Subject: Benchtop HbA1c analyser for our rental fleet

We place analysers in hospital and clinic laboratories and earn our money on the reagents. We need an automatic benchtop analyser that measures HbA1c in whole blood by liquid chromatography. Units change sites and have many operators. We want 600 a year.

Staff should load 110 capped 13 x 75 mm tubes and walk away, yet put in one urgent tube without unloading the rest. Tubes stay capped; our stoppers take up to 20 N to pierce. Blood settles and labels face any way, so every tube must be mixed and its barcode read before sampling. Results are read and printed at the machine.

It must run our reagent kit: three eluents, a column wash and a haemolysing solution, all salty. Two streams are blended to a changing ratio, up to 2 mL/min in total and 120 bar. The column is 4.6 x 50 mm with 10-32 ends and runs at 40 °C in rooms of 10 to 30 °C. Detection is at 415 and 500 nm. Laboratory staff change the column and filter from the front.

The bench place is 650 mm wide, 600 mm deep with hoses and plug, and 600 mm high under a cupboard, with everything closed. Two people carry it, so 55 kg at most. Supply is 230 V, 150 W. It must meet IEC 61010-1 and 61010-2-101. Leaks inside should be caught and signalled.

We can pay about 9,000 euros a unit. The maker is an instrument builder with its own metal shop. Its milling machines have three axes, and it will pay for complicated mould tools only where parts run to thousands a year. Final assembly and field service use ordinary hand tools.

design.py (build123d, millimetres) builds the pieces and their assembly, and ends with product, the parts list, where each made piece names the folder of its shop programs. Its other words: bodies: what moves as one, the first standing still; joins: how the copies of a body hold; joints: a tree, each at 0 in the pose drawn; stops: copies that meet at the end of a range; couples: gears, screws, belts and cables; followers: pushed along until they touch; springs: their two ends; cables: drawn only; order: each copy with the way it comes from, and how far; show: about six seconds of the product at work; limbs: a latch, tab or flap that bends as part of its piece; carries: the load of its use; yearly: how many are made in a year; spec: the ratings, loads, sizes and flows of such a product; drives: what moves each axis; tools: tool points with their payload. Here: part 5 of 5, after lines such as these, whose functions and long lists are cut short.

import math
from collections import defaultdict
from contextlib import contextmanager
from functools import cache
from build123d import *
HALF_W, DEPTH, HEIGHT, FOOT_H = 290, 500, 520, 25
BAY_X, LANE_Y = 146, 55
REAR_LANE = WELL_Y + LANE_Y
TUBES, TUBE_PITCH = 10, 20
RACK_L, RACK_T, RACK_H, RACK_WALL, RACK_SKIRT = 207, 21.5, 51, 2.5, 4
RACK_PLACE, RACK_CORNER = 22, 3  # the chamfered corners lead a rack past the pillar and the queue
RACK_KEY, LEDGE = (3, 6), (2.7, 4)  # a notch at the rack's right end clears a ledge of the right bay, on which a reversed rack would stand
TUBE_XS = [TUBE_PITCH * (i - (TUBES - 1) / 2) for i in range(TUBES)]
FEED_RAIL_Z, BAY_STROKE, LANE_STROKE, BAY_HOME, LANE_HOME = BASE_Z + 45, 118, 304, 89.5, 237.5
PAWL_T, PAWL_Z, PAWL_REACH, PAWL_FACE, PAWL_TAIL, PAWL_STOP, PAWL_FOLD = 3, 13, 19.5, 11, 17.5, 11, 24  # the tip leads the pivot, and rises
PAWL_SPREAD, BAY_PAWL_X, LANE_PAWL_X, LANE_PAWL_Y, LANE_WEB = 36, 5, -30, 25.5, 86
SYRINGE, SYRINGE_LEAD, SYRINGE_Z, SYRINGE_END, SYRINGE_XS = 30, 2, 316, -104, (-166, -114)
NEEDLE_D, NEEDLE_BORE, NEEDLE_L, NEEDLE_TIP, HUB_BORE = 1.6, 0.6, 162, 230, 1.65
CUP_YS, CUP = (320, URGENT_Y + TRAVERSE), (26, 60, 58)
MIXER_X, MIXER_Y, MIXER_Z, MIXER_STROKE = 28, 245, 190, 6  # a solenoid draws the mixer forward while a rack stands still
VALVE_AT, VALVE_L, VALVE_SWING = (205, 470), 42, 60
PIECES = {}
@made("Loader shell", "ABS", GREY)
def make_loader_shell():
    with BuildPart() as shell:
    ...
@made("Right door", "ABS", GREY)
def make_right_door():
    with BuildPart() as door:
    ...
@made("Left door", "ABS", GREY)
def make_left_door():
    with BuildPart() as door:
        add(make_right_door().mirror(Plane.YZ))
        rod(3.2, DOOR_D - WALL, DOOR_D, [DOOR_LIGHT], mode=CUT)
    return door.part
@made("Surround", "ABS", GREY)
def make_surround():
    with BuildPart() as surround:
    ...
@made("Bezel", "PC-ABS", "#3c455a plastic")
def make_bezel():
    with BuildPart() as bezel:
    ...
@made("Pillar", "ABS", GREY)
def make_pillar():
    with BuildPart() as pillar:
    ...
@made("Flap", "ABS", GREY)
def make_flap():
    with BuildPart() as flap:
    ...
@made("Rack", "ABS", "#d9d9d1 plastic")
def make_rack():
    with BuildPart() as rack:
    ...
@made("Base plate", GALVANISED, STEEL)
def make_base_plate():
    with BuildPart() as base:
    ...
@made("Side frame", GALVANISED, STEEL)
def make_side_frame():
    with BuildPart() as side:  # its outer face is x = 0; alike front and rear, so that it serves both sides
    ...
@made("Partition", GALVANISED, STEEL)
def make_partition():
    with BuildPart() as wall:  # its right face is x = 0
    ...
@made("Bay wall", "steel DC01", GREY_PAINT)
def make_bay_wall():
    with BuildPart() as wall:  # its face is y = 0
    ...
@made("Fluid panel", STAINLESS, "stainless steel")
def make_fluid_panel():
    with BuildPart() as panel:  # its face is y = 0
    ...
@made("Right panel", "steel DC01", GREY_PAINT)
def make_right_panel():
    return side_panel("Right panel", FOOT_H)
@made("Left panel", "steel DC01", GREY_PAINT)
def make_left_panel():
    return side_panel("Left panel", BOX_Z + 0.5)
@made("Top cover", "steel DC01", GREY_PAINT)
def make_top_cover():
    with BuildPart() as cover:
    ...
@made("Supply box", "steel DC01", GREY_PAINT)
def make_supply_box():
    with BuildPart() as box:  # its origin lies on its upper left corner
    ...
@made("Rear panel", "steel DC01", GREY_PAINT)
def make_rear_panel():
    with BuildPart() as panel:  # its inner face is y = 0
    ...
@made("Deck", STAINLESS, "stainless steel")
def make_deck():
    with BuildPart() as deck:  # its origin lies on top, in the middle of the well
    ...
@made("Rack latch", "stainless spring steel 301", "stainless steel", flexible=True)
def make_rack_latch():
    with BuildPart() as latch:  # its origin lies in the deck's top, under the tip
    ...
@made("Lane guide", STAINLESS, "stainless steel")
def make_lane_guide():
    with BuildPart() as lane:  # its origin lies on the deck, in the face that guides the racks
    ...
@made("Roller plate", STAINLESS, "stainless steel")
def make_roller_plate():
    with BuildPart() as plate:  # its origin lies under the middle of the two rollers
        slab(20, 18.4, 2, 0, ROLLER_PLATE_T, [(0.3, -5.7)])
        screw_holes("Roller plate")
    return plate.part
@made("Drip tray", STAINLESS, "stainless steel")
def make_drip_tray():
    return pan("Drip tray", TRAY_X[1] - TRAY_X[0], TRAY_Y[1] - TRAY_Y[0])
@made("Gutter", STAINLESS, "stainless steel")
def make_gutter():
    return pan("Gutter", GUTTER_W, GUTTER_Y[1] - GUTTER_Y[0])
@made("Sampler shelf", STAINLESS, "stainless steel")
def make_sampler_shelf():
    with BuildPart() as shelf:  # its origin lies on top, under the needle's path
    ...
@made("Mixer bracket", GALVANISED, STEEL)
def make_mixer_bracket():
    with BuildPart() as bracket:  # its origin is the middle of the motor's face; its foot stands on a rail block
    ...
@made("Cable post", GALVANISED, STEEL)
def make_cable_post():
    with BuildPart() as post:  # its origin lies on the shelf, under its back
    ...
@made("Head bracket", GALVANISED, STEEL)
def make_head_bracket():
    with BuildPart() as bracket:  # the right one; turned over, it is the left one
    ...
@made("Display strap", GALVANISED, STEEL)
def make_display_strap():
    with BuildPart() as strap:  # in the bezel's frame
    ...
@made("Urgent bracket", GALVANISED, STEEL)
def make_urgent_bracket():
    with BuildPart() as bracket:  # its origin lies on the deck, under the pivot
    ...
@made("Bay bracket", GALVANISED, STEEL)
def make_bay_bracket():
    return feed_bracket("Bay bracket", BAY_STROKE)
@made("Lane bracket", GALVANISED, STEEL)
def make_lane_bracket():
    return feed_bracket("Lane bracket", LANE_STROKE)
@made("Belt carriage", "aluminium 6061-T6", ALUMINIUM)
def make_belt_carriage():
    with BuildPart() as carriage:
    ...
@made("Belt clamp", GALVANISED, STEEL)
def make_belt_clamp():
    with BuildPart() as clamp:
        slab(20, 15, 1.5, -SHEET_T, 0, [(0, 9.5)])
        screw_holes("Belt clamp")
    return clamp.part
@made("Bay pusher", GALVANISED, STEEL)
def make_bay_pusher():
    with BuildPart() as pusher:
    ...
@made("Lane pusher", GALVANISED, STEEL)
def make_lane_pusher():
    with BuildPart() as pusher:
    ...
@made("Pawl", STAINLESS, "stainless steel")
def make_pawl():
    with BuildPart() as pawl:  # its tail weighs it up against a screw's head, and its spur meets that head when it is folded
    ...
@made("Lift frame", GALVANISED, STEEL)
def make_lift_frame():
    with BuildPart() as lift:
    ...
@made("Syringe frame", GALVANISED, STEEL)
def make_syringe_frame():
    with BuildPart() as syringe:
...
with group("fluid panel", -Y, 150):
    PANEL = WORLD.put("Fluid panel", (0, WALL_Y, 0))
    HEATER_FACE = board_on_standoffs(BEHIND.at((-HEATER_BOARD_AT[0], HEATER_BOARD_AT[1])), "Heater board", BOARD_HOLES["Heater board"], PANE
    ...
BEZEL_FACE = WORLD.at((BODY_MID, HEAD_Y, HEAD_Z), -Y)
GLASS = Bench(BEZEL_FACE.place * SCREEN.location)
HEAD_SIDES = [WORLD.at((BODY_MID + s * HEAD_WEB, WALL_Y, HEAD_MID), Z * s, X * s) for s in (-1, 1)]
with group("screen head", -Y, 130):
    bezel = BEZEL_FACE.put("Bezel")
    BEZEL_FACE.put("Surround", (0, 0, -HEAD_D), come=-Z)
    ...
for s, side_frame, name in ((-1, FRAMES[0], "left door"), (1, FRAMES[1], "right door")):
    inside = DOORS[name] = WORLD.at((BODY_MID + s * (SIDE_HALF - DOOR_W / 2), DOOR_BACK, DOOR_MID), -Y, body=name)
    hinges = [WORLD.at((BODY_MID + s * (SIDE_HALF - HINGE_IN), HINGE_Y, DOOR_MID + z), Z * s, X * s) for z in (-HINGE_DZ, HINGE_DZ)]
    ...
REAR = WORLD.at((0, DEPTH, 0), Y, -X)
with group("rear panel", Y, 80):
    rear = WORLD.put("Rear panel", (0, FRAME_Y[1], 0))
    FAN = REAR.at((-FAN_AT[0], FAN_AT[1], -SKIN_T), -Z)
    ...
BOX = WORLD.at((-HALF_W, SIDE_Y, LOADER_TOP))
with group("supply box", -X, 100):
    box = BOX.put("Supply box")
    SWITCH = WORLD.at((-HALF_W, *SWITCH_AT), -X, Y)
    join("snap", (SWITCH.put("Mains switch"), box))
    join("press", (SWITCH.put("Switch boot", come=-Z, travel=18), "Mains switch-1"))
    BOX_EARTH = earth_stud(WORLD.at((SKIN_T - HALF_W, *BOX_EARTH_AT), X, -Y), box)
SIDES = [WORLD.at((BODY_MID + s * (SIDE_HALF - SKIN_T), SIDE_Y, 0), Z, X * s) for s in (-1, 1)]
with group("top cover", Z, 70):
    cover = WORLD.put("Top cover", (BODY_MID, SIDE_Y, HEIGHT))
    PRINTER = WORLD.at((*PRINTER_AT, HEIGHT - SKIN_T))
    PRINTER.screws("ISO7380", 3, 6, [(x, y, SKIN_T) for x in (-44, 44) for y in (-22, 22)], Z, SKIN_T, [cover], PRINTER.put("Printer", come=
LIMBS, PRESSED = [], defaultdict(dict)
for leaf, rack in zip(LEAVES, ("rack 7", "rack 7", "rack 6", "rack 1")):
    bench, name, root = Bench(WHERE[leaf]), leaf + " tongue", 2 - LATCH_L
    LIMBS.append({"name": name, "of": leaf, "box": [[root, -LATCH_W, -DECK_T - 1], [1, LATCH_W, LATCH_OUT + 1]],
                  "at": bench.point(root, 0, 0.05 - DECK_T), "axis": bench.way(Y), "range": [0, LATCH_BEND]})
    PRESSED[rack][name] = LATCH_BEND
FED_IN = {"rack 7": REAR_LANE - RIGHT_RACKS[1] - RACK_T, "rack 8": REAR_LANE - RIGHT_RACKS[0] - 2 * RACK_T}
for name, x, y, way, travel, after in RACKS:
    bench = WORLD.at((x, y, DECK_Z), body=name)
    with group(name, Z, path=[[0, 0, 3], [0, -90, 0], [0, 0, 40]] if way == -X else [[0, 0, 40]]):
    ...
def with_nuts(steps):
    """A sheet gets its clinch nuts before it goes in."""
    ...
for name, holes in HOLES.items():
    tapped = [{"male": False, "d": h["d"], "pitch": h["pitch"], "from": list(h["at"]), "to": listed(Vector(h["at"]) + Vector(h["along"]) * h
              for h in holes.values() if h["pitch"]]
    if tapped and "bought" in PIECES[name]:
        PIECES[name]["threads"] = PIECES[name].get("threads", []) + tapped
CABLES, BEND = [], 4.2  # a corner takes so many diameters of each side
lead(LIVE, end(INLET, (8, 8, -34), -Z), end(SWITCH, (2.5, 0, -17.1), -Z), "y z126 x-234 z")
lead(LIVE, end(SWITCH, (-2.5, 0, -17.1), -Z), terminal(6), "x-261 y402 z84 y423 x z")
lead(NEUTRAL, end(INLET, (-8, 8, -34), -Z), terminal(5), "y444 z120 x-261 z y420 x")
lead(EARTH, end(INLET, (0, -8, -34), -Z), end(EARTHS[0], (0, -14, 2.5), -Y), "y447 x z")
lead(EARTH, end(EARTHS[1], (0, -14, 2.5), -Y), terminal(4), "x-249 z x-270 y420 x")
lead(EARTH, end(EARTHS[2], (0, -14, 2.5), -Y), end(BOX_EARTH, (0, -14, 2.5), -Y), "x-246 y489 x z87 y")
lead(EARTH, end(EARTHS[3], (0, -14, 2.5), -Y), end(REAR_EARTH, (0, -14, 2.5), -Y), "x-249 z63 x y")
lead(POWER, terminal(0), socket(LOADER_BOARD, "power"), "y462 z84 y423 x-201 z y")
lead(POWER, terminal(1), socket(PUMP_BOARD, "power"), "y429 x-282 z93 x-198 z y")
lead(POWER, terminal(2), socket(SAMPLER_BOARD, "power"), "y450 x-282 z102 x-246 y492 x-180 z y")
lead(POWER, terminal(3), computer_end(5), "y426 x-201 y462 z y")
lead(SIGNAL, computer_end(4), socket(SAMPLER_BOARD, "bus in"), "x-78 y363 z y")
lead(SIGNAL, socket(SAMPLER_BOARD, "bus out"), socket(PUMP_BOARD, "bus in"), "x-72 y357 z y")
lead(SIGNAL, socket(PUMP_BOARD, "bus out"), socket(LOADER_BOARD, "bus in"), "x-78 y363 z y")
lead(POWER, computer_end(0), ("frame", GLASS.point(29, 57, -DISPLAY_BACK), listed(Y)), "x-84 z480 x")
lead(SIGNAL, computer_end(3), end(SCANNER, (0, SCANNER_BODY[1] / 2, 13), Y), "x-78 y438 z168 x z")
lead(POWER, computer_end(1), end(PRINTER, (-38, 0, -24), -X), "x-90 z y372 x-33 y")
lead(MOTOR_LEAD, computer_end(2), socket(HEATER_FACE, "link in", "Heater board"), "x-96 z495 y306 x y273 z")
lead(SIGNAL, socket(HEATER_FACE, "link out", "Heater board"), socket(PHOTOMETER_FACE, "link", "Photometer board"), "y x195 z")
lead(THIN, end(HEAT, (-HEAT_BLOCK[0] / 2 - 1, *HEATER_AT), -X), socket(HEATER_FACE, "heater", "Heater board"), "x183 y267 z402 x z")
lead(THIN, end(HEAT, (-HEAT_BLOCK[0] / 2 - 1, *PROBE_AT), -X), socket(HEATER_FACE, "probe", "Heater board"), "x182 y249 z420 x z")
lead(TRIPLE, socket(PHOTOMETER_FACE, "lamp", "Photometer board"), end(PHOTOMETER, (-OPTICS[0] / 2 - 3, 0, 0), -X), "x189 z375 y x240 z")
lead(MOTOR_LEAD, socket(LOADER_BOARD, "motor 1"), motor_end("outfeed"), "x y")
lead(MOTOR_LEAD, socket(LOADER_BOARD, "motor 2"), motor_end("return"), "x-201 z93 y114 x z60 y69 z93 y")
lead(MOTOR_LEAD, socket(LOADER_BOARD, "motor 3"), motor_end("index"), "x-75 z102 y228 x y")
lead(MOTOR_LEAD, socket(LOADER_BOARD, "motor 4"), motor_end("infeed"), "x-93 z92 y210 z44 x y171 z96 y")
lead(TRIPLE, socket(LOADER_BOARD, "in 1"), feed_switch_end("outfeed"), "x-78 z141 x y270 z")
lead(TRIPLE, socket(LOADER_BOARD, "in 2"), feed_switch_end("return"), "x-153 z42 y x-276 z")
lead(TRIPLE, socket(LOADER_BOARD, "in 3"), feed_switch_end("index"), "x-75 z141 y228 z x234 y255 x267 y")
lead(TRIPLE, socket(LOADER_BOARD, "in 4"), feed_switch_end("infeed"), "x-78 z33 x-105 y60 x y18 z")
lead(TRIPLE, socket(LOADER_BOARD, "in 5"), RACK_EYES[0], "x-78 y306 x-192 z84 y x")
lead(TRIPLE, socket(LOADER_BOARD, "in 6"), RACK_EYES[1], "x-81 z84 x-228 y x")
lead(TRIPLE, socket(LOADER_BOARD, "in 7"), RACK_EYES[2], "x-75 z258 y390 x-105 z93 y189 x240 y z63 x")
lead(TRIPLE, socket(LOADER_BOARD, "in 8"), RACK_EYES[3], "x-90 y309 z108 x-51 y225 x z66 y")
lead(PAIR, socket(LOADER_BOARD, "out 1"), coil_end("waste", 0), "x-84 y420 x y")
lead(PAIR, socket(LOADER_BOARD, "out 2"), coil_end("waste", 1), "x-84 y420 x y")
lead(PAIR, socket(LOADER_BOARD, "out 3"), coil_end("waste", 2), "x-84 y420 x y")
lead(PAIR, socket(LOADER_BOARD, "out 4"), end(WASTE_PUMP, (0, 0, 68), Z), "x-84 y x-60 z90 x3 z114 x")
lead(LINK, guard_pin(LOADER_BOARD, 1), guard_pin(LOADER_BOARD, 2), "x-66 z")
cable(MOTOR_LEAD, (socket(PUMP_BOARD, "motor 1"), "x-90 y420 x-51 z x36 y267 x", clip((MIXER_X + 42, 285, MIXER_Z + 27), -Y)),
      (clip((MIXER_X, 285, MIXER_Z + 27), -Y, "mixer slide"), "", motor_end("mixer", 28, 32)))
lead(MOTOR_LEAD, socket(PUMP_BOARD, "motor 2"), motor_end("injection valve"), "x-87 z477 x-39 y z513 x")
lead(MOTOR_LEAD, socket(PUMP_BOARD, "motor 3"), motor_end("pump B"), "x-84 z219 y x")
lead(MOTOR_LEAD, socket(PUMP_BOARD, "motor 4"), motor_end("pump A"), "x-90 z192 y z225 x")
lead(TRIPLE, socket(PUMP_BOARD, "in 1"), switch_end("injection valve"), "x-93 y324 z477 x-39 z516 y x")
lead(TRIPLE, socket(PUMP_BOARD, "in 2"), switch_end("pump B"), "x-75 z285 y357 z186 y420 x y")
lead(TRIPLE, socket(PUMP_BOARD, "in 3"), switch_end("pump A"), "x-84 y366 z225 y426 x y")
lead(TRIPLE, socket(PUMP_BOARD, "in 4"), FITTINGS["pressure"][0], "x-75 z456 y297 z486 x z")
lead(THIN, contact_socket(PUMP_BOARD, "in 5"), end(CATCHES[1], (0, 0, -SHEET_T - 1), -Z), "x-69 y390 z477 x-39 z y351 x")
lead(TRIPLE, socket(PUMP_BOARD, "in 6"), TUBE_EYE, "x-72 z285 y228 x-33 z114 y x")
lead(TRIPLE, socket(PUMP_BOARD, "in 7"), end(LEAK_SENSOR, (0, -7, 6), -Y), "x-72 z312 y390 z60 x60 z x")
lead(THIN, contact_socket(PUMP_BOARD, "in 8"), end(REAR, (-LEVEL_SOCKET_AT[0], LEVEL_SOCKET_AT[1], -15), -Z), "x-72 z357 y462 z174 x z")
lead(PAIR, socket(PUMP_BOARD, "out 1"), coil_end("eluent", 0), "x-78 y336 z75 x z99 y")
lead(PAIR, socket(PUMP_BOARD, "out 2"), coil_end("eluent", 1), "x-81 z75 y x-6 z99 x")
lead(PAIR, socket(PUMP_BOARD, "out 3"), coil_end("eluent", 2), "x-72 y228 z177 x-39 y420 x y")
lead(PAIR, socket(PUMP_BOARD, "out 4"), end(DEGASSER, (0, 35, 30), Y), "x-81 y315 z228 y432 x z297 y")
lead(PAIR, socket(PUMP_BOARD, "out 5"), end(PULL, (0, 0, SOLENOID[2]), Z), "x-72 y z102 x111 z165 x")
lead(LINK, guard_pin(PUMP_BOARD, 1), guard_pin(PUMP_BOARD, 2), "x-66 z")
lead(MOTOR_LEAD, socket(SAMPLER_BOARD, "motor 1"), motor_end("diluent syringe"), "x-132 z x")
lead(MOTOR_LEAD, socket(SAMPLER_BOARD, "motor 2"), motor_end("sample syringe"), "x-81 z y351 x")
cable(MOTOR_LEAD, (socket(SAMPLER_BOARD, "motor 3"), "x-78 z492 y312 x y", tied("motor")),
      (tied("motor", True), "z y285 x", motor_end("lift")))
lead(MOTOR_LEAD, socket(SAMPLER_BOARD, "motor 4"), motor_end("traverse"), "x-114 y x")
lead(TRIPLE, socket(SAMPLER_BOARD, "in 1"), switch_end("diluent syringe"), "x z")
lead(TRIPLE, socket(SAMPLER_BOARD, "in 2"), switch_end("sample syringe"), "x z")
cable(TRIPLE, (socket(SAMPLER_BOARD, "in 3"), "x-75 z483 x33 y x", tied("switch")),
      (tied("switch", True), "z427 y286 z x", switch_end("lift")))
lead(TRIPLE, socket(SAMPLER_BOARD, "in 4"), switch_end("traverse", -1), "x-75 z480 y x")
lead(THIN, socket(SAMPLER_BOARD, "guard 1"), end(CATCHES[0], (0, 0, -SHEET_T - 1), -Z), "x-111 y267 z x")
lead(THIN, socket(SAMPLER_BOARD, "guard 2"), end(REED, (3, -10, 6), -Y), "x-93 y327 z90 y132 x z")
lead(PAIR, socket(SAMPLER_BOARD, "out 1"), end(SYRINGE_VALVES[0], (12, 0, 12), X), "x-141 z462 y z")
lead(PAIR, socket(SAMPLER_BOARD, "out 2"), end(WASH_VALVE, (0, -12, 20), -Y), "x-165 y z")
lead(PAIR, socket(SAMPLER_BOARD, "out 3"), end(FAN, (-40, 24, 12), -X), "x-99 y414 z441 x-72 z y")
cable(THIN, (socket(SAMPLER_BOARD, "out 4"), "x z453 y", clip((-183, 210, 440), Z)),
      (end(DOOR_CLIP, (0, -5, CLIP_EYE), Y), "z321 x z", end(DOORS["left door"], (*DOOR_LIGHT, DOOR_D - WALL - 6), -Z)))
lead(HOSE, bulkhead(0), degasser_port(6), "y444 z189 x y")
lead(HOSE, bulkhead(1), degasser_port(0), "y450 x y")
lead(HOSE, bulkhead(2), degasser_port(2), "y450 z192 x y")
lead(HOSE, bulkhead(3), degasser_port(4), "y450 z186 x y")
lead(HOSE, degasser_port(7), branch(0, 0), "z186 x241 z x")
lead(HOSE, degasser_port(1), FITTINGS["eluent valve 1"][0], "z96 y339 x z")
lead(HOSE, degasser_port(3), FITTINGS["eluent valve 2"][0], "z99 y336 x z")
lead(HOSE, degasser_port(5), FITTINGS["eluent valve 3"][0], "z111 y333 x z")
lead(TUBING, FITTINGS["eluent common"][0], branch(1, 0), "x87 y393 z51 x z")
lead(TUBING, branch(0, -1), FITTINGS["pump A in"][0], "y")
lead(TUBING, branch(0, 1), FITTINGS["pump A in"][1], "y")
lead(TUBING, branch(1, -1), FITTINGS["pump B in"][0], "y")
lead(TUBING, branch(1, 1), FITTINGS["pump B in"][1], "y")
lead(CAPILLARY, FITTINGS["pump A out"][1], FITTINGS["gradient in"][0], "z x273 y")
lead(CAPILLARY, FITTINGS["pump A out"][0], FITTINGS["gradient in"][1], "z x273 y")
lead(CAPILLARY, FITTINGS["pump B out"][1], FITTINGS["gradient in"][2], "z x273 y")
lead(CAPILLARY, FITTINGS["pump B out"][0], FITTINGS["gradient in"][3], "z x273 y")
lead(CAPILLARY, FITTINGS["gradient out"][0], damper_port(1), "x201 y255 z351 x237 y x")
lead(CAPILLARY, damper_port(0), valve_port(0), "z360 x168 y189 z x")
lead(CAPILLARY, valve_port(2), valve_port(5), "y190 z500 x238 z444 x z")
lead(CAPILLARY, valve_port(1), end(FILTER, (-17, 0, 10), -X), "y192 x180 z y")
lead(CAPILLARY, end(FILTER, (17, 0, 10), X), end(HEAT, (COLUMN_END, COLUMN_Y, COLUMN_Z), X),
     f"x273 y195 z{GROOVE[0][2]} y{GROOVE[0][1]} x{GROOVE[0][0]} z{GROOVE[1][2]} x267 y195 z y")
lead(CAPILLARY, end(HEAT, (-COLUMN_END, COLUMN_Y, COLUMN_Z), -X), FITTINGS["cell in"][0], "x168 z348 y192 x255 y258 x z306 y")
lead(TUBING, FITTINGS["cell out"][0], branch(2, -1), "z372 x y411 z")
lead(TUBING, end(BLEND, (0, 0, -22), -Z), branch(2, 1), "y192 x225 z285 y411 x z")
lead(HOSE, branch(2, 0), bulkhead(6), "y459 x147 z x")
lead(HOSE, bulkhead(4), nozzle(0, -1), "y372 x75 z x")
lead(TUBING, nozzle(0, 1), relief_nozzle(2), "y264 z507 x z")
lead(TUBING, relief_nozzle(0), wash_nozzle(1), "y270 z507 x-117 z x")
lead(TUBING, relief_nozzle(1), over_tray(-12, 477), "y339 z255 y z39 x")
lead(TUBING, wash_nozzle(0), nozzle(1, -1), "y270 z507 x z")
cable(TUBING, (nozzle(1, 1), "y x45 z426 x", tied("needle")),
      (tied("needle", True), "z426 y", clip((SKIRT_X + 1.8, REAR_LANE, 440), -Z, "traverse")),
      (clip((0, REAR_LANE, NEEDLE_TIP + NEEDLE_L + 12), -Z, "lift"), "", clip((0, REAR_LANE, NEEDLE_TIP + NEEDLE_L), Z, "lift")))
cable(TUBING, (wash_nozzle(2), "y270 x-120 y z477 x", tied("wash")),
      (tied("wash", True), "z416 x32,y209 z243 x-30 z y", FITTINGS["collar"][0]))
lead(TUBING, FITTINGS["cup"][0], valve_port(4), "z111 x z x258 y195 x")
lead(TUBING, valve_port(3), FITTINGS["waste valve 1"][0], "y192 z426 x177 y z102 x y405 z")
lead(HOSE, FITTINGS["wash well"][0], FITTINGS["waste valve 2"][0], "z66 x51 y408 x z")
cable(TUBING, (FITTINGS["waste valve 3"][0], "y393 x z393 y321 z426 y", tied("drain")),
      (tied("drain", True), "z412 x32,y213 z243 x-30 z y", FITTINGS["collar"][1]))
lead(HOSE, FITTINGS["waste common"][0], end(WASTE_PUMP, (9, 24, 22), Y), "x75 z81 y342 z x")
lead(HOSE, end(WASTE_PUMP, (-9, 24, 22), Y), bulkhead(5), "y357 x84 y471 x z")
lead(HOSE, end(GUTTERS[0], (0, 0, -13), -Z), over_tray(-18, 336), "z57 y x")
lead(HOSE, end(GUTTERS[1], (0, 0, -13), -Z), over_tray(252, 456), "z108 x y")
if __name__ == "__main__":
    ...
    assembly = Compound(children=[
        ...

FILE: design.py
        *[place * make_oven_lid() for place in PLACES["Oven lid"]],  # Oven lid
        *[place * make_oven_block() for place in PLACES["Oven block"]],  # Oven block
        *[place * make_optical_block() for place in PLACES["Optical block"]],  # Optical block
        *[place * make_flow_cell() for place in PLACES["Flow cell"]],  # Flow cell
        *[place * make_optics_cap() for place in PLACES["Optics cap"]],  # Optics cap
        *[place * make_drive_board() for place in PLACES["Drive board"]],  # Drive board
        *[place * make_heater_board() for place in PLACES["Heater board"]],  # Heater board
        *[place * make_photometer_board() for place in PLACES["Photometer board"]],  # Photometer board
        *[place * make_stepper_case() for place in PLACES["Stepper case"]],  # Stepper case
        *[place * make_stepper_rotor() for place in PLACES["Stepper rotor"]],  # Stepper rotor
        *[place * make_mixer_motor_case() for place in PLACES["Mixer motor case"]],  # Mixer motor case
        *[place * make_mixer_motor_rotor() for place in PLACES["Mixer motor rotor"]],  # Mixer motor rotor
        *[place * make_lift_motor_case() for place in PLACES["Lift motor case"]],  # Lift motor case
        *[place * make_lift_lead_screw() for place in PLACES["Lift lead screw"]],  # Lift lead screw
        *[place * make_lift_nut() for place in PLACES["Lift nut"]],  # Lift nut
        *[place * make_syringe_motor_case() for place in PLACES["Syringe motor case"]],  # Syringe motor case
        *[place * make_syringe_lead_screw() for place in PLACES["Syringe lead screw"]],  # Syringe lead screw
        *[place * make_syringe_nut() for place in PLACES["Syringe nut"]],  # Syringe nut
        *[place * make_bay_rail() for place in PLACES["Bay rail"]],  # Bay rail
        *[place * make_lane_rail() for place in PLACES["Lane rail"]],  # Lane rail
        *[place * make_traverse_rail() for place in PLACES["Traverse rail"]],  # Traverse rail
        *[place * make_lift_rail() for place in PLACES["Lift rail"]],  # Lift rail
        *[place * make_syringe_rail() for place in PLACES["Syringe rail"]],  # Syringe rail
        *[place * make_rail_block() for place in PLACES["Rail block"]],  # Rail block
        *[place * make_pulley() for place in PLACES["Pulley"]],  # Pulley
        *[place * make_large_pulley() for place in PLACES["Large pulley"]],  # Large pulley
        *[place * make_idler_sleeve() for place in PLACES["Idler sleeve"]],  # Idler sleeve
        *[place * make_idler_wheel() for place in PLACES["Idler wheel"]],  # Idler wheel
        *[place * make_bay_belt() for place in PLACES["Bay belt"]],  # Bay belt
        *[place * make_lane_belt() for place in PLACES["Lane belt"]],  # Lane belt
        *[place * make_traverse_belt() for place in PLACES["Traverse belt"]],  # Traverse belt
        *[place * make_stage_belt() for place in PLACES["Stage belt"]],  # Stage belt
        *[place * make_buffer() for place in PLACES["Buffer"]],  # Buffer
        *[place * make_foot() for place in PLACES["Foot"]],  # Foot
        *[place * make_foot_nut() for place in PLACES["Foot nut"]],  # Foot nut
        *[place * make_small_clinch_nut() for place in PLACES["Small clinch nut"]],  # Small clinch nut
        *[place * make_large_clinch_nut() for place in PLACES["Large clinch nut"]],  # Large clinch nut
        *[place * make_rubber_mount() for place in PLACES["Rubber mount"]],  # Rubber mount
        *[place * make_deck_post() for place in PLACES["Deck post"]],  # Deck post
        *[place * make_board_spacer() for place in PLACES["Board spacer"]],  # Board spacer
        *[place * make_standoff() for place in PLACES["Standoff"]],  # Standoff
        *[place * make_pawl_screw() for place in PLACES["Pawl screw"]],  # Pawl screw
        *[place * make_pawl_washer() for place in PLACES["Pawl washer"]],  # Pawl washer
        *[place * make_flag_pin() for place in PLACES["Flag pin"]],  # Flag pin
        *[place * make_pivot_pin() for place in PLACES["Pivot pin"]],  # Pivot pin
        *[place * make_home_switch() for place in PLACES["Home switch"]],  # Home switch
        *[place * make_bearing_outer() for place in PLACES["Bearing outer"]],  # Bearing outer
        *[place * make_bearing_inner() for place in PLACES["Bearing inner"]],  # Bearing inner
        *[place * make_screw_bearing_outer() for place in PLACES["Screw bearing outer"]],  # Screw bearing outer
        *[place * make_screw_bearing_inner() for place in PLACES["Screw bearing inner"]],  # Screw bearing inner
        *[place * make_screw_clip() for place in PLACES["Screw clip"]],  # Screw clip
        *[place * make_roller_outer() for place in PLACES["Roller outer"]],  # Roller outer
        *[place * make_roller_inner() for place in PLACES["Roller inner"]],  # Roller inner
        *[place * make_solenoid_frame() for place in PLACES["Solenoid frame"]],  # Solenoid frame
        *[place * make_solenoid_plunger() for place in PLACES["Solenoid plunger"]],  # Solenoid plunger
        *[place * make_optical_sensor() for place in PLACES["Optical sensor"]],  # Optical sensor
        *[place * make_cam_bearing() for place in PLACES["Cam bearing"]],  # Cam bearing
        *[place * make_plunger() for place in PLACES["Plunger"]],  # Plunger
        *[place * make_plunger_seal() for place in PLACES["Plunger seal"]],  # Plunger seal
        *[place * make_backup_ring() for place in PLACES["Backup ring"]],  # Backup ring
        *[place * make_check_valve() for place in PLACES["Check valve"]],  # Check valve
        *[place * make_tube_nut() for place in PLACES["Tube nut"]],  # Tube nut
        *[place * make_hose_nut() for place in PLACES["Hose nut"]],  # Hose nut
        *[place * make_port_plug() for place in PLACES["Port plug"]],  # Port plug
        *[place * make_capillary_nut() for place in PLACES["Capillary nut"]],  # Capillary nut
        *[place * make_cell_nut() for place in PLACES["Cell nut"]],  # Cell nut
        *[place * make_high_pressure_plug() for place in PLACES["High pressure plug"]],  # High pressure plug
        *[place * make_static_mixer() for place in PLACES["Static mixer"]],  # Static mixer
        *[place * make_pulse_damper() for place in PLACES["Pulse damper"]],  # Pulse damper
        *[place * make_needle_union() for place in PLACES["Needle union"]],  # Needle union
        *[place * make_purge_valve() for place in PLACES["Purge valve"]],  # Purge valve
        *[place * make_pressure_sensor() for place in PLACES["Pressure sensor"]],  # Pressure sensor
        *[place * make_valve_stator() for place in PLACES["Valve stator"]],  # Valve stator
        *[place * make_valve_rotor() for place in PLACES["Valve rotor"]],  # Valve rotor
        *[place * make_sample_barrel() for place in PLACES["Sample barrel"]],  # Sample barrel
        *[place * make_sample_plunger() for place in PLACES["Sample plunger"]],  # Sample plunger
        *[place * make_diluent_barrel() for place in PLACES["Diluent barrel"]],  # Diluent barrel
        *[place * make_diluent_plunger() for place in PLACES["Diluent plunger"]],  # Diluent plunger
        *[place * make_syringe_valve() for place in PLACES["Syringe valve"]],  # Syringe valve
        *[place * make_syringe_tee() for place in PLACES["Syringe tee"]],  # Syringe tee
        *[place * make_wash_valve() for place in PLACES["Wash valve"]],  # Wash valve
        *[place * make_relief_valve() for place in PLACES["Relief valve"]],  # Relief valve
        *[place * make_solenoid_valve() for place in PLACES["Solenoid valve"]],  # Solenoid valve
        *[place * make_degasser() for place in PLACES["Degasser"]],  # Degasser
        *[place * make_leak_sensor() for place in PLACES["Leak sensor"]],  # Leak sensor

        *[place * make_waste_pump() for place in PLACES["Waste pump"]],  # Waste pump
        *[place * make_splitter() for place in PLACES["Splitter"]],  # Splitter
        *[place * make_grommet() for place in PLACES["Grommet"]],  # Grommet
        *[place * make_deck_grommet() for place in PLACES["Deck grommet"]],  # Deck grommet
        *[place * make_low_edge_strip() for place in PLACES["Low edge strip"]],  # Low edge strip
        *[place * make_high_edge_strip() for place in PLACES["High edge strip"]],  # High edge strip
        *[place * make_rear_edge_strip() for place in PLACES["Rear edge strip"]],  # Rear edge strip
        *[place * make_cable_tie() for place in PLACES["Cable tie"]],  # Cable tie
        *[place * make_cable_clip() for place in PLACES["Cable clip"]],  # Cable clip
        *[place * make_filter() for place in PLACES["Filter"]],  # Filter
        *[place * make_column() for place in PLACES["Column"]],  # Column
        *[place * make_column_clip() for place in PLACES["Column clip"]],  # Column clip
        *[place * make_heater() for place in PLACES["Heater"]],  # Heater
        *[place * make_thermistor() for place in PLACES["Thermistor"]],  # Thermistor
        *[place * make_photometer_led() for place in PLACES["Photometer LED"]],  # Photometer LED
        *[place * make_lens() for place in PLACES["Lens"]],  # Lens
        *[place * make_window() for place in PLACES["Window"]],  # Window
        *[place * make_cell_seal() for place in PLACES["Cell seal"]],  # Cell seal
        *[place * make_lens_pad() for place in PLACES["Lens pad"]],  # Lens pad
        *[place * make_needle_seal() for place in PLACES["Needle seal"]],  # Needle seal
        *[place * make_mixer_tyre() for place in PLACES["Mixer tyre"]],  # Mixer tyre
        *[place * make_scanner() for place in PLACES["Scanner"]],  # Scanner
        *[place * make_printer() for place in PLACES["Printer"]],  # Printer
        *[place * make_display() for place in PLACES["Display"]],  # Display
        *[place * make_display_gasket() for place in PLACES["Display gasket"]],  # Display gasket
        *[place * make_computer() for place in PLACES["Computer"]],  # Computer
        *[place * make_power_supply() for place in PLACES["Power supply"]],  # Power supply
        *[place * make_mains_inlet() for place in PLACES["Mains inlet"]],  # Mains inlet
        *[place * make_mains_switch() for place in PLACES["Mains switch"]],  # Mains switch
        *[place * make_switch_boot() for place in PLACES["Switch boot"]],  # Switch boot
        *[place * make_earth_stud() for place in PLACES["Earth stud"]],  # Earth stud
        *[place * make_earth_lug() for place in PLACES["Earth lug"]],  # Earth lug
        *[place * make_earth_nut() for place in PLACES["Earth nut"]],  # Earth nut
        *[place * make_fan() for place in PLACES["Fan"]],  # Fan
        *[place * make_bulkhead() for place in PLACES["Bulkhead"]],  # Bulkhead
        *[place * make_drain() for place in PLACES["Drain"]],  # Drain
        *[place * make_level_socket() for place in PLACES["Level socket"]],  # Level socket
        *[place * make_bulkhead_nut() for place in PLACES["Bulkhead nut"]],  # Bulkhead nut
        *[place * make_hinge_leaf() for place in PLACES["Hinge leaf"]],  # Hinge leaf
        *[place * make_hinge_crank() for place in PLACES["Hinge crank"]],  # Hinge crank
        *[place * make_lid_hinge_leaf() for place in PLACES["Lid hinge leaf"]],  # Lid hinge leaf
        *[place * make_lid_hinge_flap() for place in PLACES["Lid hinge flap"]],  # Lid hinge flap
        *[place * make_door_catch() for place in PLACES["Door catch"]],  # Door catch
        *[place * make_reed_switch() for place in PLACES["Reed switch"]],  # Reed switch
        *[place * make_door_magnet() for place in PLACES["Door magnet"]],  # Door magnet
        *[place * make_small_magnet() for place in PLACES["Small magnet"]],  # Small magnet
        *[place * make_status_light() for place in PLACES["Status light"]],  # Status light
        *[place * make_blood_tube() for place in PLACES["Blood tube"]],  # Blood tube
        *[place * make_tube_cap() for place in PLACES["Tube cap"]],  # Tube cap
        *[place * make_screw(*SCREWS["Button screw M3x6"]) for place in PLACES["Button screw M3x6"]],  # Button screw M3x6
        *[place * make_screw(*SCREWS["Set screw M3x5"]) for place in PLACES["Set screw M3x5"]],  # Set screw M3x5
        *[place * make_screw(*SCREWS["Button screw M3x14"]) for place in PLACES["Button screw M3x14"]],  # Button screw M3x14
        *[place * make_screw(*SCREWS["Cap screw M3x8"]) for place in PLACES["Cap screw M3x8"]],  # Cap screw M3x8
        *[place * make_screw(*SCREWS["Button screw M3x10"]) for place in PLACES["Button screw M3x10"]],  # Button screw M3x10
        *[place * make_screw(*SCREWS["Button screw M3x8"]) for place in PLACES["Button screw M3x8"]],  # Button screw M3x8
        *[place * make_screw(*SCREWS["Cap screw M3x4"]) for place in PLACES["Cap screw M3x4"]],  # Cap screw M3x4
        *[place * make_screw(*SCREWS["Cap screw M4x6"]) for place in PLACES["Cap screw M4x6"]],  # Cap screw M4x6
        *[place * make_screw(*SCREWS["Pan screw M4x5"]) for place in PLACES["Pan screw M4x5"]],  # Pan screw M4x5
        *[place * make_screw(*SCREWS["Cap screw M4x30"]) for place in PLACES["Cap screw M4x30"]],  # Cap screw M4x30
        *[place * make_screw(*SCREWS["Button screw M4x10"]) for place in PLACES["Button screw M4x10"]],  # Button screw M4x10
        *[place * make_screw(*SCREWS["Cap screw M4x8"]) for place in PLACES["Cap screw M4x8"]],  # Cap screw M4x8
        *[place * make_screw(*SCREWS["Cap screw M3x25"]) for place in PLACES["Cap screw M3x25"]],  # Cap screw M3x25

        *[place * make_screw(*SCREWS["Cap screw M2x3"]) for place in PLACES["Cap screw M2x3"]],  # Cap screw M2x3
        *[place * make_screw(*SCREWS["Tapping screw 2.9x13"]) for place in PLACES["Tapping screw 2.9x13"]],  # Tapping screw 2.9x13
        *[place * make_screw(*SCREWS["Button screw M3x5"]) for place in PLACES["Button screw M3x5"]],  # Button screw M3x5
        *[place * make_screw(*SCREWS["Tapping screw 2.9x25"]) for place in PLACES["Tapping screw 2.9x25"]],  # Tapping screw 2.9x25
        *[place * make_screw(*SCREWS["Tapping screw 2.9x9.5"]) for place in PLACES["Tapping screw 2.9x9.5"]],  # Tapping screw 2.9x9.5
        *[place * make_screw(*SCREWS["Sunk screw M3x10"]) for place in PLACES["Sunk screw M3x10"]],  # Sunk screw M3x10
        *[place * make_screw(*SCREWS["Button screw M3x4"]) for place in PLACES["Button screw M3x4"]],  # Button screw M3x4
        *[place * make_screw(*SCREWS["Pan screw M3x6"]) for place in PLACES["Pan screw M3x6"]],  # Pan screw M3x6
        *[place * make_screw(*SCREWS["Set screw M3x4"]) for place in PLACES["Set screw M3x4"]],  # Set screw M3x4
        *[place * make_screw(*SCREWS["Button screw M3x12"]) for place in PLACES["Button screw M3x12"]],  # Button screw M3x12
        *[place * make_screw(*SCREWS["Cap screw M2.5x5"]) for place in PLACES["Cap screw M2.5x5"]],  # Cap screw M2.5x5
        *[place * make_screw(*SCREWS["Button screw M4x6"]) for place in PLACES["Button screw M4x6"]],  # Button screw M4x6
        *[place * make_screw(*SCREWS["Button screw M4x8"]) for place in PLACES["Button screw M4x8"]],  # Button screw M4x8
        *[place * make_screw(*SCREWS["Pan screw M4x10"]) for place in PLACES["Pan screw M4x10"]],  # Pan screw M4x10
        *[place * make_screw(*SCREWS["Tapping screw 2.9x6.5"]) for place in PLACES["Tapping screw 2.9x6.5"]],  # Tapping screw 2.9x6.5
        *[place * make_screw(*SCREWS["Pan screw M4x6"]) for place in PLACES["Pan screw M4x6"]],  # Pan screw M4x6
    ])

TAKE_UP = BAY_HOME - BAY_PAWL_X - PAWL_FACE - LANE_Y - RACK_T / 2
LANE_TAKE_UP = LANE_HOME - LANE_PAWL_X - PAWL_FACE - BAY_X - RACK_L / 2
TO_NEEDLE = BAY_X + TUBE_XS[0]


def fed(travel):
    return {"infeed": TAKE_UP + travel, "rack 8": travel, "rack 7": max(travel + FED_IN["rack 7"] - FED_IN["rack 8"], 0)}


def closed(travel):
    return {"outfeed": TAKE_UP + travel, **{name: max(travel + way - CLOSED_UP["rack 5"], 0) for name, way in CLOSED_UP.items()}}


def indexed(travel):
    return {"index": LANE_TAKE_UP + RACK_KEY[0] + travel, "rack 6": travel}


def returned(travel):
    return {"return": LANE_TAKE_UP + travel, "rack 1": travel}


# A syringe is full at 0 and empty at the end of its stroke: 8.3 uL a mm in the small one, 83 in the large one
SHOW = [
    ({**fed(0), **closed(0), **indexed(0), **returned(0)}, 0.2),
    ({**fed(RACK_PLACE), **closed(7), **indexed(TO_NEEDLE - MIXER_X), **PRESSED["rack 7"]}, 0.4),  # the first tube comes to the scanner and the mixer
    ({"mixer slide": MIXER_STROKE}, 0.1),
    ({**fed(50), **closed(14), "mixer": 720, "sample syringe": SYRINGE}, 0.5),
    ({"mixer slide": 0}, 0.1),
    ({**closed(20), **indexed(TO_NEEDLE), **PRESSED["rack 1"]}, 0.4),  # and under the needle
    ({**closed(CLOSED_UP["rack 5"]), **returned(100), "lift": 115}, 0.7),
    ({**returned(180), "outfeed": 0, "sample syringe": SYRINGE - 1.2}, 0.4),  # 10 uL of blood are drawn
    ({**returned(2 * BAY_X), "lift": 0}, 0.6),
    ({**indexed(TO_NEEDLE + TUBE_PITCH), **PRESSED["rack 6"], "traverse": REAR_LANE - CUP_YS[0]}, 0.6),
    ({"lift": 83, **dict.fromkeys(PRESSED["rack 1"], 0)}, 0.4),
    ({"sample syringe": SYRINGE, "diluent syringe": 18}, 0.4),  # diluted in the cup
    ({**indexed(180), "lift": 0, "pump A": 180, "pump B": 90}, 0.5),  # drawn from the cup into the loop
    ({**indexed(2 * BAY_X), "diluent syringe": SYRINGE, "injection valve": VALVE_SWING, "pump A": 450, "pump B": 360}, 0.7),  # and washed through the column
    (dict.fromkeys(PRESSED["rack 6"], 0), 0.1),
]

product = {
    "name": "Lifotronic H9 HbA1c analyzer",
    "yearly": 600,
    "pieces": PIECES,
    "bodies": BODIES,
    "joins": JOINS,
    "joints": JOINTS,
    "stops": STOPS,
    "couples": COUPLES,
    "followers": FOLLOWERS,
    "springs": SPRINGS,
    "limbs": LIMBS,
    "drives": DRIVES,
    "tools": [{"on": "Needle-1", "at": [0, REAR_LANE, NEEDLE_TIP], "payload_kg": 0.01}],
    "cables": CABLES,
    "order": list(with_nuts(ORDER)),
    "show": [{"move": move, "seconds": seconds} for move, seconds in SHOW],
    "carries": [{"on": [DECK], "newtons": 25}],
    "spec": {
        "size": [2 * HALF_W, DEPTH, HEIGHT],
        "grams": 50000,
        "volts": 230,
        "watts": 150,
        "hot": {"Heater-1": 45},
        "loads": [{"on": "Needle-1", "newtons": 20, "way": [0, 0, 1]}] + [{"in": copy, "bar": 120} for copy in ("Pump head-1", "Pump head-2", "Gradient block-1")],
    },
}
